Our orthopaedic customers cut bone in knee and hip surgery and want to be free of air hoses and mains cords. We need a cordless, pistol-shaped surgical saw with a flat blade that swings from side to side.

1. Volume is 2,000 a year. We are a small precision machine shop. We can keep one large forming tool besides small ones, and one fitter builds each saw with hand tools and a bench press.
2. The teeth move at least 7 mm from side to side, at up to at least 14,000 cycles a minute. The finger sets the speed from standstill.
3. Blades are 20 mm wide, and 1.0 or 1.2 mm thick, to suit our cutting guides. At least 65 mm of blade stands clear ahead of the saw.
4. When a blade jams, the saw bears 190 N sideways at the teeth without damage.
5. Gloved hands change the blade without tools. The parts that hold it come apart without tools, for brushing.
6. The saw is washed and steamed at 134 °C with its battery out. It is sealed to IP67.
7. Without blade and battery it lies in our steam basket, which is 220 x 220 x 80 mm inside, with its barrel along one side.
8. Mass is at most 1.9 kg with battery and blade.
9. The battery can't be steamed. A gloved nurse must be able to load it through a sterile funnel, without tools. It is 14.4 V, to suit our chargers, and holds at least 25 Wh.
10. The finger control travels at least 6 mm and takes 5 to 15 N.
11. No single electronic fault may start the saw.
12. Our service bench must be able to change a worn motor without taking the cutting head apart.

---

### What a jammed blade does

To leave 65 mm of blade clear, the teeth must sit well ahead of the head. I put them 90 mm from the spindle, which leaves 74 mm ahead of a head 32.2 mm wide. A jam then puts 190 N x 90 mm = 17.1 N m on the spindle. This torque sizes the blade's seat, the fork and the bearings. The program's load case is 213 N, which is 12% above the brief.

The same force acts about 20 mm above the barrel's axis, so it also tries to turn the head about the barrel with 190 x 20 = 3.8 N m.

### Main choices

| Question | Chosen | Rejected, and why |
|---|---|---|
| Where the battery goes | In a wide foot under the grip | Behind the motor: 190 + 55 = 245 mm long, and the basket is 220. In the grip: a 2 x 2 pack is 36.8 mm wide before any wall, and the whole grip should be about 36 |
| From rotation to swing | Eccentric roller in a fork | Bevel gears, second crankshaft and rod: two gears, another shaft and its bearings to fit into the head |
| Holding the blade against 17.1 N m | Lugs through the blade | Friction alone: 17,100 / (2 x 0.15 x 7.25) = 7,900 N of clamping, and a hand knob gives about 650 |
| Joining head and barrel | Plain spigot, drawn in from behind | Nose screwed into the barrel: the head stops at whatever angle the thread ends |
| Body | One forging, machined | Milled from solid: a 124 x 68 x 205 mm block weighs 4.7 kg. Two halves: a long seam to seal against steam |

### Turning 16,000 rpm into 8 mm at the teeth

The bought motor turns at 16,000 rpm. Its cross pin drives a slotted shaft with a crank pin 1.25 mm off centre. A roller on that pin runs between the fork's arms, 28 mm from the spindle. The teeth move 2 x 90 x 1.25 / 28 = 8.0 mm, once for each motor turn.

The jam puts 17.1 N m / 28 mm = 611 N on the roller. The roller overhangs the front shaft bearing by 11.8 mm, and the two bearings stand 14 mm apart. The front one carries 611 x 25.8 / 14 = 1,126 N, against a static rating of 1,370 N. A 20 mm fork would raise that to 1,576 N, so the fork stays long.

The roller is crowned to a 30 mm radius. The fork tilts 2.6 degrees while the roller's axis doesn't. A plain roller 7 mm wide would then need a gap of 14.3 mm, and the crowned one needs 14.05. The gap is 14.06.

### A blade seat that comes apart for the brush

Eight lugs stand on the spindle's flange, on a 14.5 mm circle. The blade has an open slot, so that it slides in round the draw rod, and seven lugs drive it. Shared evenly, each carries 17,100 / 7.25 / 7 = 337 N, or 49 MPa in shear. The lugs are 0.95 mm high, so the cap still clamps a 1.0 mm blade.

The cap's rod runs down through the spindle to a serrated knob. Two and a half turns free 2 mm of lift. The blade needs 0.95 mm to clear the lugs. Two nested disc springs keep the pull near 650 N, and a ball plunger clicks into grooves on the spindle's tail. The knob screws right off, the cap lifts out, and the bore is open at both ends.

### Setting the head upright, and reaching the motor

The nose slides into the barrel at any angle, and a fixture holds the head upright. The motor's cup screws into the nose from the rear and clamps a web inside the barrel. Behind it, a threaded cap closes the barrel. To change the motor, the bench takes off the cap, unplugs the leads and unscrews the cup. The head stays whole, but the nose comes loose and must be set upright again.

### The battery against the basket

Measured square to its barrel, the saw without its blade is 208 mm high. Four 18500 cells stand in the foot and give 14.4 V x 1.1 Ah = 15.8 Wh. Cells 65 mm long would reach 25 Wh, but they add about 15 mm, and 223 mm doesn't fit the basket. Taking the 15 mm from the grip would cut its free length at the back from about 87 to 72 mm. I keep the grip and the basket, and miss the energy target. To meet it, the foot must take the 65 mm cells and the grip give up 5 mm: 208 + 15 - 5 = 218 mm fits, with about 82 mm left for the hand. Large gloved hands must try that grip, the controller board must be fitted into it, and the heavier saw must be weighed against the 1.9 kg.

The foot's mouth is 51 mm across and straight, which suits a funnel. A fin lets the battery in one way only. A quarter turn of the latch draws the door up a 0.8 mm ramp and squeezes its O-ring by 24%.

### Finger control and circuit

A sealed stem moves a magnet away from one Hall sensor and towards another, so no wire crosses the seal. A pin in a slot gives 7.0 mm of travel. The spring gives 6.8 to 9.3 N, and the stem's O-ring adds about 3 N. The tightest adds 5.4 N, and with a spring that rises to 11.6 N the finger would need 17 N. So the spring is wound from 0.6 mm wire and rises by only 0.35 N/mm: 6.8 + 7 x 0.35 + 5.4 = 14.7 N. That leaves only 0.3 N, and a spring 4% too strong uses it up. So the spring's drawing needs a limit on its pressed force, or the spring must be softer. The fitter must also gauge every trigger, and change the O-ring or spring of any that takes over 15 N or is slow to spring back. One sensor turns on the first motor switch directly. The other lets the controller pulse a second switch in series. Either switch alone stops the motor. The model's board is still bare: this circuit must be drawn, and each single fault traced through it.

### Pieces, materials and processes

| Pieces | Material | Process, and what it asks |
|---|---|---|
| Body | 6061-T6 | Drop forged, machined, matt anodised; 3 degrees of draft on the hinge lug, hollows that straight tools reach |
| Nose, blue ring, rear cap, motor flange | 6061-T6 | Turned from bar; thread reliefs, lead-ins |
| Head, door, latch knob | 6061-T6 | Milled and bored; rounded inside corners |
| Spindle, eccentric shaft | 420 stainless | Turned, milled, hardened, ground; reliefs at the shoulders |
| Clamp cap | 420 stainless | Turned, flat milled, hardened |
| Blade | 420 stainless | Laser cut, holes reamed, hardened, teeth ground |
| Fork | 16MnCr5 | Milled, arms case-hardened and ground; it runs in grease |
| Clamp knob; trigger | 304; 316 stainless | Turned and milled |
| Seal ring, sleeve, trigger bush | 303 stainless | Turned |
| Trigger spring | 304 stainless | Coiled |
| Contact block | PPSU, which bears steam | Moulded; draft |
| Battery case and lid | Flame-retardant PC, never steamed | Moulded; 1.6 mm walls |
| Contact posts; contact springs | Brass; phosphor bronze | Turned; cut and bent; both gold plated |
| Board; battery pad | FR4; foam | Etched and coated; die cut |

Motor, bearings, roller, cells, O-rings, circlips, disc springs, plunger, pins and screws are bought.

### Building it

1. Head: upper O-ring and bearing, then the fork. The spindle is pressed into the fork alone, so that no force passes through the balls. Then the lower bearing and seal ring.
2. Eccentric shaft into the nose; head onto the nose, tightened to 10 N m.
3. Contact block with its board into the body, then the trigger in its bush.
4. Nose into the barrel, head upright, motor and cup from the rear, the cup tightened to 10 N m, leads, rear cap.
5. Battery, whose pack comes with its leads welded to the lid's rivets; then door, latch, blade, cap and knob.

### Check against the brief

| Need | Verdict |
|---|---|
| 1 Volume, tooling, fitter | Tooling and fitting by hand met: one forging die and small moulds. Hand tools and a press can't spot-weld the battery's leads, so the pack's maker welds them to the lid's rivets, at some cost. The shop's hours for 2,000 saws a year are still to be added up |
| 2 Stroke and speed | Stroke and top speed met: 8.0 mm; 16,000 a minute at the motor's rated speed. Setting the speed by finger is to be tested, as the controller's program is still to be written |
| 3 Blades | Met: both thicknesses; 74 mm clear |
| 4 Jam | To be tested: front shaft bearing at 82% of its rating; the nose's hold, an estimated 6.2 N m against 3.8 |
| 5 Blade change and brushing | Met: no tools. Holding the blade safely is missed: the clamp knob still needs its catch |
| 6 Steam and IP67 | To be tested, once the O-rings' grooves have closer limits, the motor's maker confirms 134 °C and the board's parts are chosen for it |
| 7 Basket | Met: about 189 x 208 x 68 mm |
| 8 Mass | Met as drawn: 1.65 kg against 1.9; to be weighed again with the 65 mm cells |
| 9 Battery | Loading and voltage met; energy missed, 15.8 Wh against 25 |
| 10 Finger control | Travel met: 7.0 mm against 6. Force not shown yet, and every trigger to be gauged: about 12 N, and 14.7 N with the tightest O-ring, before the spring's tolerance |
| 11 Single fault | To be worked out, then tested: two switches in series, which aren't in the model yet |
| 12 Motor change | Met, with the head set upright again |

Weak spots, of which I accept only the last:

- At the loose end of the tolerances, the spindle's O-rings keep an estimated 3 to 4% of squeeze, the posts' 6% and the stem's 7%. The leak test must cover these, and their grooves need closer limits first.
- The upper spindle bearing carries about 630 N in a jam. Its maker must confirm the rating in stainless, and that of the front shaft bearing; if either falls short, a larger bearing must go in.
- Only friction keeps the nose from turning in the barrel, and only a tight thread with a low-strength lock keeps the head from unscrewing from the nose. A slip of either in a jam would twist the blade in the bone, so the cup and the head are each tightened to 10 N m. At a friction of 0.15 the cup then pulls with about 2,100 N, and the nose's shoulder holds 2,100 x 0.15 x 19.8 mm = 6.2 N m; the head's thread holds about 9. A test must show that both hold the 3.8 N m with margin.
- The swing twists the clamp knob with an estimated 0.38 N m, and friction and the ball hold 0.46. This must be tested. A loose knob could free the blade in the wound, so a catch that locks it to the spindle until fingers pull it back must replace the ball. Still to be worked out are how it fits the knob's 5.5 mm collar, how gloved fingers and the brush reach it, and how much its own mass adds to the twist. The model that follows has neither this catch nor the 65 mm cells yet; both, the test of the nose's hold and the other open points here hold up its release.
- Some cut edges of the body have no drawn chamfer and need breaking by hand.

design.py (build123d, millimetres) builds the pieces and their assembly, and ends with product, the parts list, where each made piece names the folder of its shop programs. Its other words: bodies: what moves as one, the first standing still; joins: how the copies of a body hold; joints: a tree, each at 0 in the pose drawn; after: joints that move first; holds_by: the pair that keeps a setting, or hand, or load; lifted: off the floor for this move; stops: copies that meet at the end of a range; loops: pins that close a linkage; followers: pushed along until they touch; springs: their two ends; cables: drawn only; order: each copy with the way it comes from, and how far; show: about six seconds of the product at work; comes_out: pulls right out; along: threaded on before the wire is fixed; yearly: how many are made in a year; spec: the ratings, loads, sizes and flows of such a product; tolerances: datums, sizes and fits that matter, by piece. Part 1 of 2:

FILE: design.py
"""Cordless sagittal bone saw: a motor turns an eccentric, which swings a fork, a spindle and the blade."""
import functools
import math
from bisect import bisect
from itertools import accumulate, pairwise

from build123d import *


# The barrel's frame: u runs to the rear from the barrel's front face, w runs up the spindle.
BARREL_X, BARREL_Z, TILT = -28.5, 183, 5
BARREL = Pos(BARREL_X, 0, BARREL_Z) * Rot(0, TILT, 0)
ALONG = BARREL * Rot(0, 90, 0)  # pieces whose z is u
ROUND = "round"  # a corner of a turned outline is (d, z), (d, z, chamfer) or (d, z, radius, ROUND)
FIT, LEAD_IN = 0.05, 0.3  # play of a register; chamfer of a bore
FINE, M25_CLEAR = 1, 2.7  # pitch of the smaller housing threads; close hole for M2.5
CORD, GLAND, GLAND_W = 1.5, 2.4, 2  # O-ring cord; bore less groove root; groove width

# Body
BARREL_D, BARREL_L, BARREL_EDGE = 45, 115, 1.5
BARREL_ROWS = [(-25, 25.5), (50, 25.5), (76, 26), (93, 31), (112, 31.5), (135, 31.5)]  # u, depth under the axis
GRIP_ROWS = [  # z, front, back, half width, fullness, droop at the sides
    (-25, -35.2, 35.2, 35.2, 2, 0), (20, -33.6, 33.6, 33.6, 2, 0), (59, -32.2, 32.2, 32.2, 2, 3), (66.5, -32, 32, 32, 2, 3),
    (68, -25.5, 31.5, 18, 2.6, 3), (77, -24.7, 30.6, 18, 2.6, 0), (92, -23.4, 28.6, 18, 2.6, 0), (114, -21.5, 23.8, 17.5, 2.6, 0),
    (130, -20, 22.5, 17, 2.6, 0), (150, -18.3, 22.8, 17, 2.6, 0), (188, -15, 24, 17, 2.6, 0)]
TRIGGER_W, BLOCK_W, BLOCK_BLEND, GRIP_BLEND = -36.8, 22, 8, 10
BASE_D, RIM_Z = 68, 9.5
BOSS_X, BOSS_W, BOSS_BLEND, LATCH_Z = -35.7, 39, 2, 16.3
HINGE_X, HINGE_Z, HINGE_R, HINGE_HOLE, LUG_W, GUSSET_W, GUSSET_Z = 38.7, 4.5, 4, 2.6, 8, 9, 26
DRAFT = 3
MOTOR_BORE, MOUTH_D, MOUTH_L, BARREL_M, BARREL_PITCH, BARREL_TAP = 34.5, 37, 6, 36, 1.5, 15.5  # M36 x 1.5 at the rear
WEB_BORE, WEB_U = 30.5, 15  # the web that nose and motor flange clamp between them
WAY_D, WAY_DEPTH, WAY_U, WAY_L = 25, 2.5, 41, 56  # cable way under the motor
WAY_DROP = (MOTOR_BORE - WAY_D) / 2 + WAY_DEPTH
WELL_D, ROOF_Z, GRIP_BORE, GRIP_BORE_Z, NECK_SEAT, NECK_SEAT_L = 51, 62.5, 27, 172, 29, 2
KEYWAY_D, KEYWAY_Y, KEYWAY_Z = 6, 24.5, 60  # for the battery's fin
BUSH_SEAT, BUSH_GLAND, BUSH_HOLE, BUSH_SCREW_U = (13, 6.2), (12, 11), (11, 24), 3.4
ROOF_SCREW_X, ROOF_TAP, LATCH_TAP = 18, 6.5, 6.2

# Nose, ring, head and rear cap
NOSE_D, NOSE_L, NECK_D, RING_L = 42, 32.5, 31.5, 2.2
HEAD_U, SPINDLE_U, HEAD_W, HEAD_H, HEAD_CONE = -NOSE_L - RING_L, -55.8, 32.2, 35, 18.5
HEAD_FRONT, HEAD_CONE_U = SPINDLE_U - HEAD_W / 2, -60
SPIGOT_L, SPIGOT_RELIEF, CAP_T, NOSE_END = 14, 5, 2.2, WEB_U - 0.5
HEAD_SEAT, HEAD_M, HEAD_THREAD_U, HEAD_END = 29, 28, -29.3, -23.3  # M28 x 1
FORK_ROOM, FORK_ROOM_U, WINDOW = 24, -43, (23, 12.5)
UPRIGHT = BARREL * Pos(SPINDLE_U, 0, 0)  # pieces whose z is w
CAP_HOLLOW, CAP_HOLES, SPANNER_HOLE = (30, -3), 24, 3

# Drive
THROW, FORK_L = 1.25, 28  # the blade swings 2 asin(1.25 / 28) = 5.1 degrees, 8 mm at the teeth
SHAFT_BEARING, UPPER_BEARING, ROLLER, CROWN_R = (8, 22, 7), (10, 19, 5), (5, 14, 7), 30  # 608 (also the spindle's lower one), 6800, needle roller
BOND = 0.02  # play of a bearing ring that is set in retaining compound
SHAFT_D, SPINDLE_D, PIN_D = SHAFT_BEARING[0], UPPER_BEARING[0] - BOND, ROLLER[0]  # the spindle slides through its upper bearing, so that no pressing force reaches the balls
SHAFT_SEAT, UPPER_SEAT = SHAFT_BEARING[1] + BOND, UPPER_BEARING[1] + BOND
ROLLER_U = SPINDLE_U + FORK_L - ROLLER[2] / 2
FRONT_U, SLEEVE_D, SLEEVE_BORE, SLEEVE_L, WAVE_H = -19.5, 11.5, SHAFT_D + 0.1, 7, 1.2  # the sleeve parts the inner rings, so the wave washer preloads both bearings
REAR_U = FRONT_U + SHAFT_BEARING[2] + SLEEVE_L
CLIP_U = REAR_U + SHAFT_BEARING[2]
LIP_D, LIP_L, FLANGE_M, FLANGE_U, REGISTER_D, REGISTER_U = 19, 1.5, 26, 6, 27, 12.5  # M26 x 1
FLANGE_D, FLANGE_END, NOTCH, MOTOR_U = MOTOR_BORE - 0.3, 88, (7, 3), 17
CRANK_U, SHAFT_END, SOCKET_D, SOCKET_U, SLOT_W, SLOT_U, DRIVE_PIN_U = ROLLER_U + ROLLER[2] + 1, 10.5, 5.3, 5, 2.1, 6.5, 8.5
MOTOR_D, MOTOR_L, MOTOR_BOSS, MOTOR_SHAFT, MOTOR_TABS, TAB, RECEPTACLE_L = 30, 68, (10, 2), (5, 11.5), 20, (2.8, 0.5, 7), 11  # tabs 2.8 x 0.5, DIN 46244
MOTOR_SCREWS, MOTOR_HOLES, MOTOR_SEAT_U, MOTOR_TAP = 17, (5, 2.9), 13, 5
FORK_H, FORK_HUB, FORK_BOSS, FORK_W, FORK_R = 8, 16, 12, 19.6, 2.2
FORK_GAP, FORK_ROOT, FORK_TIP = ROLLER[1] + 0.06, FORK_L - 6, FORK_L + 4  # the crown takes 0.05 of the play at full swing
FORK_BORE, FORK_SEAT, FORK_FLAT, FORK_TAP = 9, 9.04, (4.1, 5), 12  # the ground press fit carries 20 N m, and a set screw bears on the flat
BEARING_W = 6
UPPER_W, LOWER_W = BEARING_W + UPPER_BEARING[2], -BEARING_W - SHAFT_BEARING[2]
SEAL_M, SEAL_TAP, RELIEF_D, SEAL_PINS, SEAL_HOLE = 24, 4.3, (16, 18.5), 17, (2.5, 2)  # M24 x 1
LAND_D, TAIL_D, SEAL_PLAY, ROD_GLAND, UPPER_GLAND_W, LOWER_GLAND_W = 12.5, SHAFT_D - 0.1, 0.3, 2.6, 14, -16.4  # both O-rings stand still and rub on the ground spindle

# Blade and clamp
BLADE_L, BLADE_W, BLADE_T, TEETH, TOOTH_H, TOOTH_BEVEL = 100, 20, 1.2, 10, 1.8, 35
BLADE_R = BLADE_L - BLADE_W / 2
BLADE_WINDOWS = [(79.5, 7, 4), (70, 5, 4)]  # radius, length, width
CLAMP_D, FLANGE_W, TABLE_W, CAP_H, CAP_CROWN = 22, 17.8, 19.2, 4, 0.7
LUGS, LUG_D, LUG_HOLE, LUG_H, LUG_EDGE, LUG_CIRCLE = 8, 2.95, 3, 0.95, 0.15, 14.5  # lower than a 1.0 blade
LUG_PLACES = [list(place.position)[:2] for place in PolarLocations(LUG_CIRCLE / 2, LUGS)]
CAP_W = TABLE_W + BLADE_T
ROD_D, ROD_BORE, ROD_END, ROD_THREAD_W, LIFT, ROD_PITCH = 5, 5.2, -31, -23, 2, 0.8  # M5
TAIL_END, ROD_FLAT, ROD_FLAT_W, KEY_W = -23.6, 1.9, -19.5, -20.5  # the rod's flat slides in a D-shaped hole
DETENTS, DETENT_R, DETENT_ROOT, DETENT_W = 8, 1.5, 3.55, -19.2  # grooves along the spindle's tail
DISC, DISC_H = (10, 5.2, 0.5), 0.55  # DIN 2093 A, each 0.75 high when free; the two are nested, and press with 650 N
DISC_ROOM, DISC_LIP, DISC_LIP_W = DISC[0] + 0.2, (11, 9.6, 0.35), TAIL_END + 0.15  # outside, bore and height of the lip that is staked over them
COLLAR_D, COLLAR_W, KNOB_D, KNOB_W, KNOB_END, PLUNGER_W = 20.5, -17.8, 26.5, -23.3, -36.5, -21
PLUNGER, BALL_D, BALL_STROKE, PLUNGER_NOSE = (4, 6), 2.5, 0.8, 4.15
KNOB_FLOOR, KNOB_HOLLOW, KNOB_BOSS, KNOB_WEB = TAIL_END - DISC_H - DISC[2], 22, 13, 1.5  # hollow, so that the swing twists it with only 0.38 N m
FLUTES, FLUTE_R, FLUTE_DEPTH = 8, 3.2, 0.9
SERRATIONS, MODULE = 88, 0.3

# Trigger
PAD_D, PAD_R, PAD_U, PAD_T, STEM_D, BUSH_FLANGE = 21, 8, -11.3, 5.6, 7, (16, 0.9)
TRAVEL, STOP_PIN_U, STOP_PIN_D, STEM_END, STEM_TAIL, MAGNET, MAGNET_HOLE = 7, 12.5, 2.5, 15.5, (5, 26), (3, 5), 3.1
MAGNET_LIP = (4, 2.3, 0.5)  # outside, bore and height, as rolled over the magnet
BUSH_D, BUSH_L, BUSH_REAM, SPRING_SEAT, VENT_D, DIMPLE = 10, 39.5, 31, (6.8, 37.5), 3, (3.1, 0.8)
STEM_GLAND = 2.5  # squeezes the soft, greased O-ring by 17 %, which drags 3 N
SPRING_D, SPRING_WIRE, SPRING_COILS, SPRING_FREE = 6.6, 0.6, 15, 41.5  # 6.8 N at rest, 9.3 N pressed
TRIGGER = ALONG * Pos(-TRIGGER_W, 0, 0)

# Door and latch
TAB_Z, EARS_W, EAR_GAP, EAR_ROOT, DOOR_R, DOOR_EDGE, HINGE_SEAT = 3.3, 19, LUG_W + 0.4, 33, 2.2, 0.5, (4.8, 2.5)
DOOR_WELL, DOOR_FLOOR, DOOR_SEAL, DOOR_GROOVE = WELL_D + 1, 2, (55, 2.5), (56.2, 62.8, 1.9)
DOOR_PIN, DOOR_PIN_HOLE_L, DOOR_PIN_Z, DOOR_PIN_OUT = (2.5, 10), 7.4, 5.6, 3.8
LATCH_D, LATCH_T, LATCH_HUB, LOBES, SCALLOP_R, SCALLOP_DEPTH = 28.5, 8.2, (14, 0.3), 6, 20, 0.8
LATCH_SHAFT, LATCH_POCKET, LATCH_WAVE_H, SHIM, CAM_RISE, CAM_W, CAM_DEPTH, LATCH_TURN = (5, 4), 11.5, 1.35, (10, 5, 0.2), 0.8, 2.8, 4.3, 90
LATCH_FLOOR, CAM_R = LATCH_SHAFT[1] - LATCH_WAVE_H - SHIM[2], LATCH_Z - DOOR_PIN_Z
LATCH = Plane((BOSS_X, 0, LATCH_Z), x_dir=(0, 0, -1), z_dir=(-1, 0, 0)).location

# Battery, contacts and controller
BLOCK_D, BLOCK_T, PLUG_H, SOCKET_H, BLOCK_SOCKET, RIB_W = 50, 3, 8, 5, 22.8, 2.6
SPINE_X, SPINE_W, SPINE_T, SPINE_DRAFT, PILLAR_D, PILLAR_HOLE = 6, (-1.5, 11.5), 2.8, 0.5, 5, 1.8
STAY_Y, PRONG_H = -9.5, 4  # a deep rib across the spine, whose forked top straddles the trigger bush
CONTACT_X, CONTACT_Y, LEAF_W, LEAF_T, LEAF_R, LEAF_ANGLE, LEAF_ROOT, LEAF_LIP = -6, 4, 5, 0.3, 1, 15, (2.7, 3), 2
POST_D, POST_HOLE, POST_GLAND, POST_COLLAR, POST_H, POST_TAP, SOLDER_CUP = 4.5, 4.45, (6.1, 1.4), (5.9, 0.8), 9.5, 4.4, (2.6, 1.4, 2.5)
POST_SHANK, POST_BOSS, POST_LEAD, POST_LEAD_ANGLE = 1.9, 10, 0.9, 20  # the boss holds the lead-in for the posts' O-rings (ISO 3601-2)
POST_RING_Z = POST_SHANK + POST_COLLAR[1]
POST_RING_END = POST_RING_Z + POST_GLAND[1]
BATTERY_Z, BATTERY_D, BATTERY_PAD, WALL, TOWER_D, TOWER_H, TERMINAL_X, RIVET = 4.7, 50, (30, 4), 1.6, 22, 4, 5.5, (5, 1.5, 2.6)
BATTERY_H = ROOF_Z - BLOCK_T - BATTERY_Z
CELL_D, CELLS_H = 18.4, 50.8  # 18500 cells: the longer 18650 won't stand in the well
FIN_W, FIN_TIP, FIN_Z, GUARD = 2.4, 26.8, 7.5, (7.5, 1.6, 2.3)
MOULD_DRAFT, INSIDE_R = 1, 0.6
BOARD_W, BOARD_L, BOARD_T, BOARD_Y, BOARD_Z, WIRE_D = 21, 72, 1.2, 6.8, 78, 1.6
BOARD_HOLES = [(SPINE_X, 4), (SPINE_X, 52)]
RUN_SENSOR, SPEED_SENSOR = (-7.8, 66.2), (1.7, 65.4)  # beside the magnet at rest, and beyond the end of its stroke
WIRE_PADS = {"battery plus": (-0.5, 3.5), "battery minus": (-7.5, 9), "motor plus": (7.8, 37), "motor minus": (-7.8, 37)}
BOARD = Plane((0, BOARD_Y + BOARD_T, BOARD_Z), x_dir=(1, 0, 0), z_dir=(0, -1, 0)).location  # its parts face the trigger bush

# Turned outlines, as (d, z), and their grooves, as (d at the floor, z, width)
NOSE_SHAPE = [(NECK_D, -NOSE_L), (NOSE_D, 0), (MOUTH_D - FIT, 0), (MOUTH_D - FIT, SPIGOT_RELIEF, 0.3), (WEB_BORE - 0.2, SPIGOT_RELIEF), (WEB_BORE - 0.2, NOSE_END, 0.4)]
NOSE_GROOVES = [(MOUTH_D - GLAND, 1.3, GLAND_W)]
NOSE_BORE = [(HEAD_SEAT + 0.8, -NOSE_L), (HEAD_SEAT, 1 - NOSE_L), (HEAD_SEAT, HEAD_THREAD_U + 0.3), (HEAD_M, HEAD_THREAD_U + 0.3), (HEAD_M, FRONT_U - LIP_L), (LIP_D, FRONT_U - LIP_L),
             (LIP_D, FRONT_U), (SHAFT_SEAT, FRONT_U), (SHAFT_SEAT, FLANGE_U, 0.4), (FLANGE_M, FLANGE_U), (FLANGE_M, REGISTER_U), (REGISTER_D, REGISTER_U), (REGISTER_D, NOSE_END)]
NOSE_RECESSES = [(HEAD_M + 0.4, FRONT_U - LIP_L - 2, 2), (23, CLIP_U + WAVE_H - 0.1, 1.1), (FLANGE_M + 0.4, FLANGE_U, 1.5)]
REAR_CAP_SHAPE = [(NOSE_D - 6, -CAP_T), (NOSE_D, -CAP_T + 1), *NOSE_SHAPE[1:3], (MOUTH_D - FIT, SPIGOT_RELIEF), (BARREL_M, SPIGOT_RELIEF), (BARREL_M, SPIGOT_L, 1)]
REAR_CAP_GROOVES = [*NOSE_GROOVES, (BARREL_M - 2.3, SPIGOT_RELIEF, 2.5)]
REAR_CAP_BORE = [(CAP_HOLLOW[0], -CAP_HOLLOW[1]), (CAP_HOLLOW[0], SPIGOT_L)]
HEAD_CONE_D = NECK_D + 2 * (HEAD_U - HEAD_CONE_U) * math.tan(math.radians(HEAD_CONE))
HEAD_SHAPE = [(HEAD_CONE_D, HEAD_FRONT), (HEAD_CONE_D, HEAD_CONE_U), (NECK_D, HEAD_U), (HEAD_SEAT - FIT, HEAD_U), (HEAD_SEAT - FIT, HEAD_THREAD_U), (HEAD_M, HEAD_THREAD_U), (HEAD_M, HEAD_END, 0.7)]
HEAD_GROOVES = [(HEAD_SEAT - GLAND, HEAD_THREAD_U - GLAND_W, GLAND_W)]
HEAD_BORE = [(FORK_ROOM, FORK_ROOM_U), (FORK_ROOM, HEAD_END)]
HEAD_STEPS = [(SEAL_M, SEAL_TAP), (SEAL_M - FINE, SEAL_TAP + 1.6), (SHAFT_BEARING[1], HEAD_H / 2 - BEARING_W), (UPPER_BEARING[1] + 0.5, HEAD_H / 2 + BEARING_W),  # (d, depth) from below
              (UPPER_SEAT, HEAD_H / 2 + UPPER_W + 0.2), (RELIEF_D[0], HEAD_H / 2 + UPPER_W + 0.7), (LAND_D + SEAL_PLAY, HEAD_H)]
FLANGE_SHAPE = [(FLANGE_M, FLANGE_U + 0.6, 0.7), (FLANGE_M, REGISTER_U + 0.2), (REGISTER_D - 0.03, REGISTER_U + 0.2, 0.2), (REGISTER_D - 0.03, WEB_U), (FLANGE_D, WEB_U), (FLANGE_D, FLANGE_END, 0.3)]
FLANGE_GROOVES = [(FLANGE_M - 1.5, REGISTER_U - 1.3, 1.5)]
FLANGE_BORE = [(MOTOR_D + 0.1, MOTOR_U), (MOTOR_D + 0.1, FLANGE_END)]
SEAL_SHAPE = [(SEAL_M, -HEAD_H / 2, 0.6), (SEAL_M, LOWER_W - 1), (SEAL_M - 1.4, LOWER_W - 0.3), (SEAL_M - 1.4, LOWER_W)]
SEAL_BORE = [(TAIL_D + SEAL_PLAY, -HEAD_H / 2), (TAIL_D + SEAL_PLAY, LOWER_W - 0.5), (RELIEF_D[1], LOWER_W - 0.5), (RELIEF_D[1], LOWER_W)]
SEAL_RECESSES = [(TAIL_D + ROD_GLAND, LOWER_GLAND_W, GLAND_W)]
SHAFT_SHAPE = [(12, CRANK_U), (12, FRONT_U), (SHAFT_D, FRONT_U), (SHAFT_D, SHAFT_END, 0.4)]
SHAFT_GROOVES = [(SHAFT_D - 0.4, FRONT_U, 1.1), (7.6, CLIP_U, 0.9)]
CRANK_SHAPE = [(PIN_D, ROLLER_U - 1.6, 0.3), (PIN_D, CRANK_U - 1), (7, CRANK_U - 1), (7, CRANK_U)]
CRANK_GROOVES = [(4.8, ROLLER_U - 0.7, 0.7), (PIN_D - 0.3, CRANK_U - 1.8, 0.8)]
SPINDLE_STEPS = [(TAIL_D, TAIL_END), (SHAFT_D, LOWER_W - 0.5), (FORK_SEAT, 0.5 - BEARING_W), (SPINDLE_D, BEARING_W + 0.4), (LAND_D, UPPER_W), (CLAMP_D, FLANGE_W)]  # each seat passes the one before it
SPINDLE_SHAPE = [(TAIL_D, TAIL_END, 0.3), (TAIL_D, SPINDLE_STEPS[1][1]), SPINDLE_STEPS[1],
                 *[corner for (low, _), (d, w) in pairwise(SPINDLE_STEPS[1:]) for corner in ((low, w), (d, w + 0.5) if d < LAND_D else (d, w, 0.3))], (CLAMP_D, TABLE_W)]
SPINDLE_GROOVES = [(d - 0.3, w - 1.1, 1.1) for (d, _), (_, w) in pairwise(SPINDLE_STEPS[1:])]
CAP_SHAPE = [(ROD_D, ROD_END, 0.6), (ROD_D, CAP_W), (CLAMP_D, CAP_W, 0.3), (CLAMP_D, CAP_W + CAP_H, 1.2, ROUND), (8, CAP_W + CAP_H + CAP_CROWN, 20, ROUND), (0, CAP_W + CAP_H + CAP_CROWN)]
KNOB_SHAPE = [(KNOB_D, KNOB_END, 2, ROUND), (KNOB_D, KNOB_W, 1.5, ROUND), (COLLAR_D, KNOB_W), (COLLAR_D, COLLAR_W, 0.3)]
KNOB_BORE = [(KNOB_HOLLOW, KNOB_END), (KNOB_HOLLOW, ROD_END), (ROD_D, ROD_END), (ROD_D, KNOB_FLOOR), (DISC_ROOM, KNOB_FLOOR), (DISC_ROOM, DISC_LIP_W)]
TRIGGER_SHAPE = [(PAD_D, PAD_U - PAD_T), (PAD_D, PAD_U, 0.3), (STEM_D - FIT, PAD_U), (STEM_D - FIT, STEM_END, 0.2), (STEM_TAIL[0], STEM_END), (*STEM_TAIL, 0.2)]

TRIGGER_GROOVES = [(STEM_D - STEM_GLAND, 0.8, GLAND_W)]
BUSH_SHAPE = [(BUSH_FLANGE[0], -BUSH_FLANGE[1], 0.2), (BUSH_FLANGE[0], 0), (BUSH_SEAT[0] - FIT, 0), (BUSH_SEAT[0] - FIT, BUSH_SEAT[1] - 0.2, 0.3), (BUSH_GLAND[0] - FIT, BUSH_SEAT[1] - 0.2),
              (BUSH_GLAND[0] - FIT, BUSH_GLAND[1] - 0.5, 0.3), (BUSH_D, BUSH_GLAND[1] - 0.5), (BUSH_D, BUSH_L, 0.6)]
BUSH_GROOVES = [(BUSH_GLAND[0] - GLAND, BUSH_SEAT[1] + 1, GLAND_W)]
BUSH_BORE = [(STEM_D, -BUSH_FLANGE[1]), (STEM_D, BUSH_REAM), (SPRING_SEAT[0], BUSH_REAM), SPRING_SEAT, (VENT_D, SPRING_SEAT[1]), (VENT_D, BUSH_L)]
LATCH_SHAPE = [(LATCH_HUB[0], 0), LATCH_HUB, (LATCH_D, LATCH_HUB[1], 0.3), (LATCH_D, LATCH_T - 1.5), (LATCH_D - 8, LATCH_T)]

LATCH_BORE = [(LATCH_SHAFT[0] + 0.1, 0), (LATCH_SHAFT[0] + 0.1, LATCH_FLOOR), (LATCH_POCKET, LATCH_FLOOR), (LATCH_POCKET, LATCH_T)]
POST_SHAPE = [(POST_D, 0, 0.3), (POST_D, POST_SHANK), (POST_COLLAR[0], POST_SHANK), (POST_COLLAR[0], POST_RING_END + POST_COLLAR[1], 0.3), (POST_D, POST_RING_END + POST_COLLAR[1]),
              (POST_D, POST_H - 3), (SOLDER_CUP[0], POST_H - 3), (SOLDER_CUP[0], POST_H)]
POST_GROOVES = [(POST_D, POST_RING_Z, POST_GLAND[1])]
POST_MOUTH = (POST_GLAND[0] + 2 * POST_LEAD * math.tan(math.radians(POST_LEAD_ANGLE)), POST_RING_END + POST_LEAD)
POST_BORE = [(POST_HOLE, 0), (POST_HOLE, POST_SHANK, 0.2), (POST_GLAND[0], POST_SHANK), (POST_GLAND[0], POST_RING_END, 0.5, ROUND), POST_MOUTH]

UP, DOWN = (Align.CENTER, Align.CENTER, Align.MIN), (Align.CENTER, Align.CENTER, Align.MAX)


def section(outline):
    """The half section between a turned outline and the z axis."""
    corners = [(0, outline[0][1]), *outline, (0, outline[-1][1])]
    with BuildSketch(Plane.XZ) as sketch:
        Polygon(*dict.fromkeys((d / 2, z) for d, z, *_ in corners), align=None)
        for d, z, size, *rounded in (c for c in outline if len(c) > 2):
            (fillet if rounded else chamfer)(sketch.vertices().sort_by_distance((d / 2, z))[0], size)
    return sketch.sketch.face()


def grooves(cuts, outside=60):
    return [(Plane.XZ * Face(Wire.make_polygon([(d / 2, z), (outside / 2, z), (outside / 2, z + w), (d / 2, z + w)]))) for d, z, w in cuts]


def plain(*steps):
    """The outline of a stepped hole from z = 0, from its (d, depth) steps."""
    return [p for (_, start), (d, end) in zip([(0, 0), *steps], steps) for p in ((d, start), (d, end))]


def hole(place, *steps):
    """A stepped hole that starts at a place and runs along its z."""
    return place * Solid.revolve(section(plain(*steps)), 360, Axis.Z)


def drilled(d, depth):
    """The outline of a hole from z = 0 that ends in a drill's point."""
    return [(d, 0), (d, depth), (0, depth + 0.3 * d)]


def entry(at, way):
    return Plane(at, z_dir=way).location


def faired(rows, count):
    """Evenly spaced rows on the smooth curve that the given ones guide."""
    mix = lambda a, b, t: [p + (q - p) * t for p, q in zip(a, b)]
    for _ in range(5):
        rows = [rows[0], *(mix(a, b, t) for a, b in zip(rows, rows[1:]) for t in (0.25, 0.75)), rows[-1]]
    run = [0, *accumulate(math.dist(a, b) for a, b in zip(rows, rows[1:]))]
    spots = [(bisect(run, s := run[-1] * k / count) - 1, s) for k in range(count)]
    return [mix(rows[i], rows[i + 1], (s - run[i]) / (run[i + 1] - run[i])) for i, s in spots] + [rows[-1]]


def oval(front, middle, back, half, fullness=2, droop=0):
    points = []
    for k in range(24):
        c, s = math.cos(k * math.pi / 12), math.sin(k * math.pi / 12)
        f = (abs(c) ** fullness + abs(s) ** fullness) ** (-1 / fullness)
        points.append((middle + f * c * (back - middle if c > 0 else middle - front), f * s * half, -droop * (f * s * half * 2 / BASE_D) ** 2))
    return Wire([Edge.make_spline(points, periodic=True, parameters=list(range(25)))])


@functools.cache
def body_form():
    """The forged outside of the body, running on past the faces that are machined."""
    r = BARREL_D / 2
    with BuildPart() as form:
        add(Solid.make_loft([Pos(0, 0, z) * oval(front, (front + back) / 2, back, *rest) for z, front, back, *rest in faired(GRIP_ROWS, 80)]))
        with BuildSketch(Plane(ALONG).offset(-5)):  # trigger block
            with Locations((-TRIGGER_W - 9, 0)):
                SlotCenterToCenter(18, BLOCK_W)
        extrude(amount=36)
        fillet(form.edges(Select.NEW), BLOCK_BLEND)
        add(Solid.make_loft([ALONG * Pos(0, 0, u) * oval(-r, 0, depth, r) for u, depth in faired(BARREL_ROWS, 28)]))
        fillet(form.edges(Select.NEW), GRIP_BLEND)
        with BuildSketch(Plane.YZ.offset(BOSS_X - 4)):  # latch boss
            SlotCenterPoint((0, LATCH_Z - 6), (0, LATCH_Z), BOSS_W)
        extrude(amount=22)
        fillet(form.edges(Select.NEW), BOSS_BLEND)
    return form.part


def hinge_lug():
    with BuildPart() as part:
        with BuildSketch(Plane.XZ) as lug:
            with Locations((HINGE_X, HINGE_Z)):
                Circle(HINGE_R)
            Polygon((HINGE_X - HINGE_R, HINGE_Z), (HINGE_X + HINGE_R, HINGE_Z), (HINGE_X + HINGE_R, RIM_Z - 0.5), (BASE_D / 2 - 4, GUSSET_Z), (BASE_D / 2 - 4, RIM_Z), (HINGE_X - HINGE_R, RIM_Z - 2), align=None)
            fillet(lug.vertices().sort_by_distance((HINGE_X + HINGE_R, RIM_Z))[0], HINGE_R)
        extrude(amount=GUSSET_W / 2, both=True, taper=DRAFT)
    return part.part


def make_body():
    with BuildPart() as body:
        add(body_form())
        split(bisect_by=Plane.XY.offset(RIM_Z))
        add(hinge_lug())
        with Locations(ALONG):  # end faces of the barrel
            Box(120, 60, 40, align=DOWN, mode=Mode.SUBTRACT)
            with Locations((0, 0, BARREL_L)):
                Box(120, 60, 40, align=UP, mode=Mode.SUBTRACT)
        fillet(body.faces().filter_by(Plane(ALONG)).sort_by(Axis.X)[-1].edges(), BARREL_EDGE)
        with Locations((BOSS_X - 5, 0, LATCH_Z)):  # latch face
            Box(10, 60, 100, mode=Mode.SUBTRACT)
        with BuildSketch(Plane.XY.offset(RIM_Z)):  # rim face, round the lug
            Rectangle(100, 100)
            with Locations((HINGE_X + HINGE_R, 0)):
                Rectangle(4 * HINGE_R, LUG_W, mode=Mode.SUBTRACT)
        extrude(amount=-RIM_Z, mode=Mode.SUBTRACT)
        add([hole(ALONG, (MOUTH_D, MOUTH_L), (WEB_BORE, WEB_U + 1)),
             hole(ALONG * Pos(0, 0, BARREL_L) * Rot(180, 0, 0), (MOUTH_D, MOUTH_L), (BARREL_M, BARREL_TAP), (MOTOR_BORE, BARREL_L - WEB_U)),
             hole(ALONG * Pos(WAY_DROP, 0, WAY_U), (WAY_D, WAY_L)),
             hole(TRIGGER, BUSH_SEAT, BUSH_GLAND, BUSH_HOLE),
             hole(TRIGGER * entry((0, 0, BUSH_SCREW_U), (0, 1, 0)), (3, BLOCK_W)),  # set screw for the trigger bush, on the far side
             hole(Pos(0, KEYWAY_Y, 0), (KEYWAY_D, KEYWAY_Z)),
             hole(entry((BOSS_X, 0, LATCH_Z + CAM_R), (1, 0, 0)), (DOOR_PIN[0], DOOR_PIN_HOLE_L)),
             hole(Pos(), (WELL_D, ROOF_Z), (NECK_SEAT, ROOF_Z + NECK_SEAT_L), (GRIP_BORE, GRIP_BORE_Z)),
             *[hole(Pos(side * ROOF_SCREW_X, 0, ROOF_Z), (3, ROOF_TAP), (2.5, ROOF_TAP + 1.5)) for side in (-1, 1)],
             hole(entry((BOSS_X, 0, LATCH_Z), (1, 0, 0)), (4, LATCH_TAP), (3.3, LATCH_TAP + 1.2)),
             hole(entry((HINGE_X, -LUG_W, HINGE_Z), (0, 1, 0)), (HINGE_HOLE, 2 * LUG_W))], mode=Mode.SUBTRACT)
    return body.part


def make_nose():
    """Its spigot is plain: a fixture turns the head upright, and the motor flange then draws the nose tight."""
    with BuildPart() as nose:
        revolve(section(NOSE_SHAPE), Axis.Z)
        revolve([section(NOSE_BORE), *grooves(NOSE_GROOVES), *grooves(NOSE_RECESSES, 0)], Axis.Z, mode=Mode.SUBTRACT)
    return nose.part


def make_rear_cap():
    with BuildPart() as cap:
        revolve(section(REAR_CAP_SHAPE), Axis.Z)
        revolve([section(REAR_CAP_BORE), *grooves(REAR_CAP_GROOVES)], Axis.Z, mode=Mode.SUBTRACT)
        with Locations((0, 0, -CAP_T)), PolarLocations(CAP_HOLES / 2, 2):  # for a pin spanner
            Cylinder(SPANNER_HOLE / 2, SPANNER_HOLE, align=UP, mode=Mode.SUBTRACT)
    return cap.part


def tube(outside, bore, length, lead_in=0):
    with BuildPart() as part:
        Cylinder(outside / 2, length, align=UP)
        Hole(bore / 2)
        if lead_in:
            chamfer(part.edges().filter_by(GeomType.CIRCLE).group_by(SortBy.RADIUS)[0], lead_in)
    return part.part


def make_ring():
    return tube(NECK_D, HEAD_SEAT, RING_L, LEAD_IN)


def make_sleeve():
    return tube(SLEEVE_D, SLEEVE_BORE, SLEEVE_L, LEAD_IN)


def make_head():
    """Built along x = u, with z = w."""
    with BuildPart() as turned:
        revolve(section(HEAD_SHAPE), Axis.Z)
        revolve([section(HEAD_BORE), *grooves(HEAD_GROOVES)], Axis.Z, mode=Mode.SUBTRACT)
    with BuildPart() as head:
        add(Rot(0, 90, 0) * turned.part)
        with BuildSketch():
            SlotCenterPoint((0, 0), (SPINDLE_U, 0), HEAD_W)
        extrude(amount=HEAD_H / 2, both=True, mode=Mode.INTERSECT)
        add([hole(Pos(SPINDLE_U, 0, -HEAD_H / 2), *HEAD_STEPS), hole(Pos(SPINDLE_U, 0, UPPER_GLAND_W), (LAND_D + ROD_GLAND, GLAND_W))], mode=Mode.SUBTRACT)
        with BuildSketch(Plane.YZ.offset(SPINDLE_U)):  # window for the fork
            SlotOverall(*WINDOW)
        extrude(amount=FORK_ROOM_U - SPINDLE_U, mode=Mode.SUBTRACT)
    return head.part


def make_motor_flange():
    """A cup that carries the motor along its length, and is the nut of the nose; it goes in from the rear."""
    with BuildPart() as flange:
        revolve(section(FLANGE_SHAPE), Axis.Z)
        revolve([section(FLANGE_BORE), *grooves(FLANGE_GROOVES)], Axis.Z, mode=Mode.SUBTRACT)
        Hole(MOTOR_BOSS[0] / 2)
        add([hole(Pos(side * MOTOR_SCREWS / 2, 0, 0), (MOTOR_HOLES[0], MOTOR_SEAT_U), (MOTOR_HOLES[1], MOTOR_U)) for side in (-1, 1)], mode=Mode.SUBTRACT)
        with Locations((0, 0, FLANGE_END)):  # notches for a tube spanner
            Box(NOTCH[0], 2 * FLANGE_D, NOTCH[1], align=DOWN, mode=Mode.SUBTRACT)
    return flange.part


def make_seal_ring():
    with BuildPart() as ring:
        revolve(section(SEAL_SHAPE), Axis.Z)
        revolve([section(SEAL_BORE), *grooves(SEAL_RECESSES, 0)], Axis.Z, mode=Mode.SUBTRACT)
        with Locations((0, 0, -HEAD_H / 2)), PolarLocations(SEAL_PINS / 2, 2):  # for a pin spanner
            Cylinder(SEAL_HOLE[0] / 2, SEAL_HOLE[1], align=UP, mode=Mode.SUBTRACT)
    return ring.part


def make_eccentric_shaft():
    with BuildPart() as shaft:
        revolve(section(CRANK_SHAPE), Axis.Z)
        revolve(grooves(CRANK_GROOVES), Axis.Z, mode=Mode.SUBTRACT)
        add(Pos(-THROW, 0, 0) * shaft.part, mode=Mode.REPLACE)
        revolve(section(SHAFT_SHAPE), Axis.Z)
        revolve(grooves(SHAFT_GROOVES), Axis.Z, mode=Mode.SUBTRACT)
        revolve(section([(0, SOCKET_U - 0.3 * SOCKET_D), (SOCKET_D, SOCKET_U), (SOCKET_D, SHAFT_END)]), Axis.Z, mode=Mode.SUBTRACT)  # room for the motor's shaft
        with Locations((0, 0, SLOT_U)):  # slot for its drive pin
            Box(2 * SHAFT_D, SLOT_W, SHAFT_END, align=UP, mode=Mode.SUBTRACT)
    return shaft.part


def fork_outline(gap=FORK_GAP):
    with BuildSketch() as outline:
        Circle(FORK_HUB / 2)
        side = [(0, FORK_HUB / 2), (FORK_ROOT - 6, FORK_HUB / 2), (FORK_ROOT - 1, FORK_W / 2), (FORK_ROOT + 3, FORK_W / 2), (FORK_TIP, FORK_W / 2 - 1), (FORK_TIP, gap / 2), (FORK_ROOT, gap / 2)]
        Polygon(*[(x, -y) for x, y in side], *side[::-1], align=None)
        fillet(outline.vertices().filter_by_position(Axis.X, FORK_ROOT, FORK_ROOT), FORK_R)
        fillet(outline.vertices().filter_by_position(Axis.X, FORK_ROOT - 6, FORK_ROOT - 1), FORK_R + 2)
    return outline.sketch.face()


def make_fork():
    """Its bosses part the inner rings of the spindle's bearings."""
    with BuildPart() as fork:
        extrude(fork_outline(), FORK_H / 2, both=True)
        Cylinder(FORK_BOSS / 2, 2 * BEARING_W)
        Hole(FORK_BORE / 2)
        add(hole(entry((0, 0, 0), (1, 0, 0)), (4, FORK_TAP), (4.2, FORK_ROOT)), mode=Mode.SUBTRACT)
    return fork.part


def key_hole():
    with BuildSketch() as key:
        Circle(ROD_BORE / 2)
        split(bisect_by=Plane.YZ.offset(ROD_FLAT + 0.1), keep=Keep.BOTTOM)
        fillet(key.vertices().filter_by_position(Axis.X, 0, ROD_D), 1.3)
    return key.sketch.face()

def make_spindle():
    """With knob and cap off, its bore is open from end to end for the brush."""
    with BuildPart() as spindle:
        revolve(section(SPINDLE_SHAPE), Axis.Z)
        revolve(grooves(SPINDLE_GROOVES), Axis.Z, mode=Mode.SUBTRACT)
        with Locations((0, 0, TABLE_W)), PolarLocations(LUG_CIRCLE / 2, LUGS):  # the blade lies flat on the table, and straight lugs drive it
            Cylinder(LUG_D / 2, LUG_H, align=UP)
        chamfer(spindle.edges().group_by(Axis.Z)[-1], LUG_EDGE)
        revolve(section([(d, TABLE_W - depth) for d, depth in drilled(ROD_BORE, TABLE_W - KEY_W)]), Axis.Z, mode=Mode.SUBTRACT)
        extrude(key_hole(), TAIL_END, dir=(0, 0, 1), mode=Mode.SUBTRACT)
        with Locations((0, 0, DETENT_W)), PolarLocations(DETENT_ROOT + DETENT_R, DETENTS):
            Cylinder(DETENT_R, DETENT_W - TAIL_END, align=DOWN, mode=Mode.SUBTRACT)
        with Locations((FORK_FLAT[0] + 1, 0, 0)):
            Box(2, FORK_SEAT, FORK_FLAT[1], mode=Mode.SUBTRACT)
    return spindle.part


STEM_SLOT = (STOP_PIN_U - TRAVEL + 0.05, STOP_PIN_U - 0.05, STOP_PIN_D + 0.1)


def cross_slot(start, end, width):
    with BuildSketch(Plane.YZ) as slot:
        SlotCenterPoint((0, (start + end) / 2), (0, end), width)
    return slot.sketch.face()


def make_clamp_cap():
    with BuildPart() as cap:
        revolve(section(CAP_SHAPE), Axis.Z)
        with Locations((ROD_FLAT + 1, 0, ROD_FLAT_W)):
            Box(2, ROD_D, ROD_FLAT_W - ROD_END, align=DOWN, mode=Mode.SUBTRACT)
    return cap.part

def make_clamp_knob(lip=DISC_LIP):
    """Its lip keeps the disc springs in when it is screwed off for washing."""
    with BuildPart() as knob:
        revolve(section(KNOB_SHAPE), Axis.Z)
        with BuildSketch(), PolarLocations(KNOB_D / 2 - 1.125 * MODULE, SERRATIONS, 180 / SERRATIONS):  # straight serrations
            Trapezoid(2.35 * MODULE, 2.25 * MODULE, 70, rotation=90)
        extrude(amount=KNOB_END, mode=Mode.SUBTRACT)
        revolve([section(KNOB_BORE), *grooves([(KNOB_BOSS, ROD_END, KNOB_W - KNOB_WEB - ROD_END)], KNOB_HOLLOW)], Axis.Z, mode=Mode.SUBTRACT)
        add(hole(Pos(0, 0, DISC_LIP_W), lip[1:], (lip[0], COLLAR_W - DISC_LIP_W)), mode=Mode.SUBTRACT)
        with PolarLocations(KNOB_D / 2 + FLUTE_R - FLUTE_DEPTH, FLUTES, 180 / FLUTES):
            Cylinder(FLUTE_R, -2 * KNOB_END, mode=Mode.SUBTRACT)
        add(hole(entry((0, 0, PLUNGER_W), (0, -1, 0)), (PLUNGER[0], COLLAR_D)), mode=Mode.SUBTRACT)
    return knob.part


def tooth_line():
    """Roots and tips of the teeth, on an arc about the spindle."""
    half = math.asin(BLADE_W / 2 / (BLADE_R - TOOTH_H))
    radii = [BLADE_R - TOOTH_H * (1 - k % 2) for k in range(2 * TEETH + 1)]
    return [(-r * math.cos(a), r * math.sin(a)) for k, r in enumerate(radii) for a in [half * (1 - k / TEETH)]]


def tooth_edges():
    """A line across the tip of each tooth, and the face that it lies in: the teeth are sharpened from above and below in turn."""
    line = [Vector(p) for p in tooth_line()]
    return [(tip + (a - b) / 2, tip - (a - b) / 2, k % 2 * BLADE_T) for k, (a, tip, b) in enumerate(zip(line[::2], line[1::2], line[2::2]))]


def blade_outline(holes=LUG_HOLE):
    with BuildSketch() as outline:
        Circle(BLADE_W / 2)
        Polygon((0, BLADE_W / 2), *tooth_line(), (0, -BLADE_W / 2), align=None)
        SlotCenterPoint((BLADE_W, 0), (0, 0), ROD_BORE, mode=Mode.SUBTRACT)
        with PolarLocations(LUG_CIRCLE / 2, LUGS):
            Circle(holes / 2, mode=Mode.SUBTRACT)
        for radius, length, width in BLADE_WINDOWS:
            with Locations((-radius, 0)):
                SlotOverall(length, width, mode=Mode.SUBTRACT)
    return outline.sketch.face()


def make_blade():
    with BuildPart() as blade:
        extrude(blade_outline(), BLADE_T, dir=(0, 0, 1))
        for a, b, level in tooth_edges():
            heel, inward = a + (0, 0, BLADE_T - level), Vector(0, 0, 1).cross(b - a).normalized()
            bevel = Wire.make_polygon([a + (0, 0, level), heel, heel + inward * BLADE_T / math.tan(math.radians(TOOTH_BEVEL))])
            extrude(Face(bevel), (b - a).length, dir=b - a, mode=Mode.SUBTRACT)
    return blade.part


def make_trigger(lip=MAGNET_LIP):
    with BuildPart() as trigger:
        revolve(section(TRIGGER_SHAPE), Axis.Z)
        revolve(grooves(TRIGGER_GROOVES), Axis.Z, mode=Mode.SUBTRACT)
        with BuildSketch(Plane.YZ):  # the pad is half round to the finger
            with Locations((0, PAD_U - PAD_T)):
                Rectangle(2 * PAD_D, 2 * PAD_T)
                with Locations((0, PAD_R)):
                    Circle(PAD_R, mode=Mode.SUBTRACT)
        extrude(amount=PAD_D, both=True, mode=Mode.SUBTRACT)
        extrude(cross_slot(*STEM_SLOT), STEM_D, both=True, mode=Mode.SUBTRACT)
        with Locations((0, 0, STEM_TAIL[1])):
            Cylinder(MAGNET_HOLE / 2, MAGNET[1], align=DOWN, mode=Mode.SUBTRACT)
            Cylinder(lip[0] / 2, lip[2], align=UP)
            Cylinder(lip[1] / 2, lip[2], align=UP, mode=Mode.SUBTRACT)
    return trigger.part


def make_trigger_bush():
    """The set screw's dimple is drilled square to the stop pin, in one jig, so the pad stands upright."""
    with BuildPart() as bush:
        revolve(section(BUSH_SHAPE), Axis.Z)
        revolve([section(BUSH_BORE), *grooves(BUSH_GROOVES)], Axis.Z, mode=Mode.SUBTRACT)
        add(entry((0, BUSH_SEAT[0] / 2, BUSH_SCREW_U), (0, -1, 0)) * Solid.revolve(section(drilled(*DIMPLE)), 360, Axis.Z), mode=Mode.SUBTRACT)
        add(hole(entry((-BUSH_D, 0, STOP_PIN_U), (1, 0, 0)), (STOP_PIN_D, 2 * BUSH_D)), mode=Mode.SUBTRACT)
    return bush.part


def make_trigger_spring():
    return tube(SPRING_D, SPRING_D - 2 * SPRING_WIRE, SPRING_SEAT[1] - STEM_END)


def door_outline():
    with BuildSketch() as outline:
        Circle(BASE_D / 2)
        Rectangle(-BOSS_X, BOSS_W, align=(Align.MAX, Align.CENTER))
        Rectangle(HINGE_X + HINGE_R, EARS_W, align=(Align.MIN, Align.CENTER))
        with Locations((EAR_ROOT, 0)):
            Rectangle(BASE_D, EAR_GAP, align=(Align.MIN, Align.CENTER), mode=Mode.SUBTRACT)
        fillet(outline.vertices().filter_by_position(Axis.X, BOSS_X + 1, HINGE_X), DOOR_R)
    return outline.sketch.face()


def make_door():
    with BuildPart() as door:
        extrude(door_outline(), RIM_Z, dir=(0, 0, 1))
        with BuildSketch(Plane.XZ):  # side view of the latch tab and the ears
            with Locations((BOSS_X, TAB_Z)):
                Rectangle(-BOSS_X, RIM_Z - TAB_Z, align=Align.MIN)
            SlotCenterPoint((HINGE_X - 10, HINGE_Z), (HINGE_X, HINGE_Z), 2 * HINGE_R)
        sides = extrude(amount=BASE_D, both=True, mode=Mode.PRIVATE)
        add(sides + Solid.revolve(section([(BASE_D, 0, DOOR_EDGE), (BASE_D, RIM_Z)]), 360, Axis.Z), mode=Mode.INTERSECT)
        add(hole(Pos(0, 0, DOOR_FLOOR), (DOOR_WELL, RIM_Z)), mode=Mode.SUBTRACT)
        revolve(grooves([(DOOR_GROOVE[0], RIM_Z - DOOR_GROOVE[2], 2)], DOOR_GROOVE[1]), Axis.Z, mode=Mode.SUBTRACT)  # the O-ring is stretched onto the inner wall
        add([hole(entry((HINGE_X, -EARS_W / 2, HINGE_Z), (0, 1, 0)), HINGE_SEAT, (HINGE_HOLE, EARS_W / 2), (2.5, EARS_W)),
             hole(entry((BOSS_X, 0, DOOR_PIN_Z), (1, 0, 0)), (DOOR_PIN[0], DOOR_PIN_HOLE_L))], mode=Mode.SUBTRACT)
    return door.part


def cam_groove():
    """The door's pin enters by the flared mouth at -y, and the outer wall draws it up as the knob turns."""
    shut, end = CAM_R + DOOR_PIN[0] / 2, DOOR_PIN[0] / 2 + 0.05
    inner, mouth = shut - CAM_W, (CAM_W, -math.sqrt((shut + CAM_RISE) ** 2 - CAM_W**2))
    with BuildSketch() as groove:
        with BuildLine():
            RadiusArc(mouth, (shut, 0), -shut - CAM_RISE / 2)
            ThreePointArc((shut, 0), (shut - CAM_W / 2, CAM_W / 2), (inner, 0))
            RadiusArc((inner, 0), (0, -inner), inner)
            RadiusArc((0, -inner), (-end, -inner - end), -end)
            Polyline((-end, -inner - end), (-2 * CAM_W, -LATCH_D / 2 - 4), (2 * CAM_W, -LATCH_D / 2 - 4), mouth)
        make_face()
    return groove.sketch.face()


def stop_groove():
    """The body's pin runs in it, and stops the knob with the cam's mouth over the door's pin."""
    slack = math.degrees((CAM_W - DOOR_PIN[0]) / 2 / CAM_R)
    with BuildSketch() as groove:
        SlotArc(Edge.make_circle(CAM_R, start_angle=180 - LATCH_TURN + slack, end_angle=180), CAM_W)
    return groove.sketch.face()


def make_latch_knob():
    with BuildPart() as knob:
        revolve(section(LATCH_SHAPE), Axis.Z)
        revolve(section(LATCH_BORE), Axis.Z, mode=Mode.SUBTRACT)
        with PolarLocations(LATCH_D / 2 + SCALLOP_R - SCALLOP_DEPTH, LOBES, 180 / LOBES):
            Cylinder(SCALLOP_R, 2 * LATCH_T, mode=Mode.SUBTRACT)
        extrude([cam_groove(), stop_groove()], CAM_DEPTH, dir=(0, 0, 1), mode=Mode.SUBTRACT)
    return knob.part


def drafted(d, start, end, radius=0):
    """The outline of a moulded round, d across at its start, narrower and rounded at its end."""
    return [(d, start), (d - 2 * abs(end - start) * math.tan(math.radians(MOULD_DRAFT)), end, *((radius, ROUND) if radius else ()))]


PILLARS = [(x, BOARD_Z + y - ROOF_Z) for x, y in BOARD_HOLES]
SPINE_H = PILLARS[-1][1] + 4
BUSH_H = TRIGGER.position.Z - (SPINE_X - TRIGGER.position.X) * math.tan(math.radians(TILT)) - ROOF_Z  # where the bush crosses the stay


def board_stay():
    top, slot = BUSH_H + PRONG_H, (BUSH_D + FIT) / 2
    with BuildPart() as stay:
        with BuildSketch(Plane.XY.offset(PLUG_H)):
            with Locations((SPINE_X, STAY_Y)):
                Rectangle(SPINE_T, BOARD_Y + 0.5 - STAY_Y, align=(Align.CENTER, Align.MIN))
        extrude(amount=top - PLUG_H, taper=SPINE_DRAFT)
        with BuildSketch(Plane.YZ):
            Polygon((0, 0), (BLOCK_D, 0), (BLOCK_D, PILLARS[-1][1]), (0, PILLARS[-1][1]), align=None)  # room for the board's parts
            side = [(slot - 0.1, BUSH_H - slot - 1), (slot, BUSH_H + 1), (slot + 0.6, top)]  # seat for the bush, with a lead-in
            Polygon(*side, *[(-y, z) for y, z in side[::-1]], align=None)
        extrude(amount=BLOCK_D, mode=Mode.SUBTRACT)
    return stay.part


def make_contact_block():
    """z = 0 is the roof of the battery well."""
    with BuildPart() as block:
        revolve(section([*drafted(BLOCK_D, -BLOCK_T, 0), *drafted(NECK_SEAT - GLAND, 0, PLUG_H)]), Axis.Z)
        revolve(section(drafted(BLOCK_SOCKET, -BLOCK_T, SOCKET_H, INSIDE_R)), Axis.Z, mode=Mode.SUBTRACT)  # socket for the battery's tower
        with Locations((0, 0, SOCKET_H)):  # rib between the contact springs
            Box(BLOCK_SOCKET + 1, RIB_W, 1.2, align=DOWN)
        with BuildSketch(Plane.XY.offset(PLUG_H)):  # boss round the posts
            with Locations((CONTACT_X, 0)):
                SlotCenterToCenter(2 * CONTACT_Y, POST_BOSS, rotation=90)
        extrude(amount=SOCKET_H + POST_MOUTH[1] - PLUG_H, taper=MOULD_DRAFT)
        fillet(block.edges(Select.LAST).group_by(Axis.Z)[0], INSIDE_R)
        add([Pos(CONTACT_X, side * CONTACT_Y, SOCKET_H) * Solid.revolve(section(POST_BORE), 360, Axis.Z) for side in (-1, 1)], mode=Mode.SUBTRACT)
        fillet([mouth.edge() for mouth in block.faces().sort_by(Axis.Z)[-1].inner_wires()], 0.2)
        add(board_stay())
        with BuildSketch(Plane.XY.offset(PLUG_H)):  # spine for the board
            with Locations((sum(SPINE_W) / 2, 0)):
                Rectangle(SPINE_W[1] - SPINE_W[0], SPINE_T)
        extrude(amount=SPINE_H - PLUG_H, taper=SPINE_DRAFT)
        for x, z in PILLARS:
            with Locations(entry((x, BOARD_Y, z), (0, -1, 0))):
                Cone(PILLAR_D / 2, PILLAR_D / 2 + 0.1, BOARD_Y, align=UP)
                Cylinder(PILLAR_HOLE / 2, BOARD_Y, align=UP, mode=Mode.SUBTRACT)
        with Locations(*[Location((side * ROOF_SCREW_X, 0, -BLOCK_T), (180, 0, 0)) for side in (-1, 1)]):
            CounterSinkHole(1.7, 3.36, BLOCK_T, 90)
    return block.part


def make_contact_post():
    """Knurled into the block down to its lower collar, with its greased O-ring in the groove; both its holes are blind. The contact spring is screwed to its face at z = 0."""
    with BuildPart() as post:
        revolve(section(POST_SHAPE), Axis.Z)
        revolve(grooves(POST_GROOVES), Axis.Z, mode=Mode.SUBTRACT)
        add([hole(Pos(), (2.5, POST_TAP), (2.05, POST_TAP + 0.7)), hole(entry((0, 0, POST_H), (0, 0, -1)), SOLDER_CUP[1:])], mode=Mode.SUBTRACT)
    return post.part


def leaf_sizes():
    """Lengths of the contact spring's root, arm and lip, so that its knee rests on the battery's terminal."""
    a = math.radians(LEAF_ANGLE)
    drop = SOCKET_H - LEAF_T - (TOWER_H - BLOCK_T + RIVET[1])
    return sum(LEAF_ROOT), (drop - (2 * LEAF_R + LEAF_T) * (1 - math.cos(a))) / math.sin(a), LEAF_LIP


def make_contact_spring():
    """The screw's hole is at the origin, on the underside."""
    root, arm, lip = leaf_sizes()
    with BuildPart() as leaf:
        with BuildSketch(Plane.XZ):
            with BuildLine():
                line = Line((-LEAF_ROOT[0], LEAF_T / 2), (root - LEAF_ROOT[0], LEAF_T / 2))
                for angle, length in ((-LEAF_ANGLE, arm), (2 * LEAF_ANGLE, lip)):
                    bend = JernArc(line @ 1, line % 1, LEAF_R + LEAF_T / 2, angle)
                    line = PolarLine(bend @ 1, length, direction=bend % 1)
            trace(line_width=LEAF_T)
        extrude(amount=LEAF_W / 2, both=True)
        Hole(M25_CLEAR / 2)
    return leaf.part


CASE_H = BATTERY_H - WALL


def make_battery_case():
    with BuildPart() as case:
        revolve(section(drafted(BATTERY_D, CASE_H, 0, INSIDE_R + WALL)), Axis.Z)
        with BuildSketch(Plane.XY.offset(CASE_H)):  # the fin lets it into the well one way only
            Rectangle(FIN_W, FIN_TIP, align=(Align.CENTER, Align.MIN))
        extrude(amount=FIN_Z - CASE_H, taper=SPINE_DRAFT)
        revolve(section(drafted(BATTERY_D - 2 * WALL, CASE_H, WALL, INSIDE_R)), Axis.Z, mode=Mode.SUBTRACT)
    return case.part


def make_battery_lid():
    """z = 0 is its underside, on the rim of the case."""
    with BuildPart() as lid:
        Cylinder(BATTERY_D / 2, WALL, align=UP)
        revolve(grooves([(BATTERY_D - 2 * WALL - 2, -1.2, 1.2)], BATTERY_D - 2 * WALL - 0.2), Axis.Z)  # lip in the case
        revolve(section(drafted(TOWER_D, WALL, WALL + TOWER_H, INSIDE_R)), Axis.Z)  # terminal tower
        with BuildSketch():  # pointed end of the case's fin
            Rectangle(FIN_W, FIN_TIP, align=(Align.CENTER, Align.MIN))
        extrude(amount=WALL, taper=25)
        with BuildSketch(Plane.XY.offset(WALL + TOWER_H)):  # a guard stands over the terminals, so that a tray can't short them
            with Locations((TERMINAL_X, 0)):
                Rectangle(*GUARD[:2])
        extrude(amount=GUARD[2], taper=MOULD_DRAFT)
        revolve(section(drafted(TOWER_D - 2 * WALL, 0, TOWER_H, INSIDE_R)), Axis.Z, mode=Mode.SUBTRACT)
        with Locations((TERMINAL_X, -CONTACT_Y), (TERMINAL_X, CONTACT_Y)):
            Hole(RIVET[2] / 2)
    return lid.part


def make_battery_pad():
    """It goes with the battery, which is never steamed; the door squeezes it by a third."""
    with BuildPart() as pad:
        Cylinder(BATTERY_PAD[0] / 2, BATTERY_PAD[1], align=UP)
    return pad.part
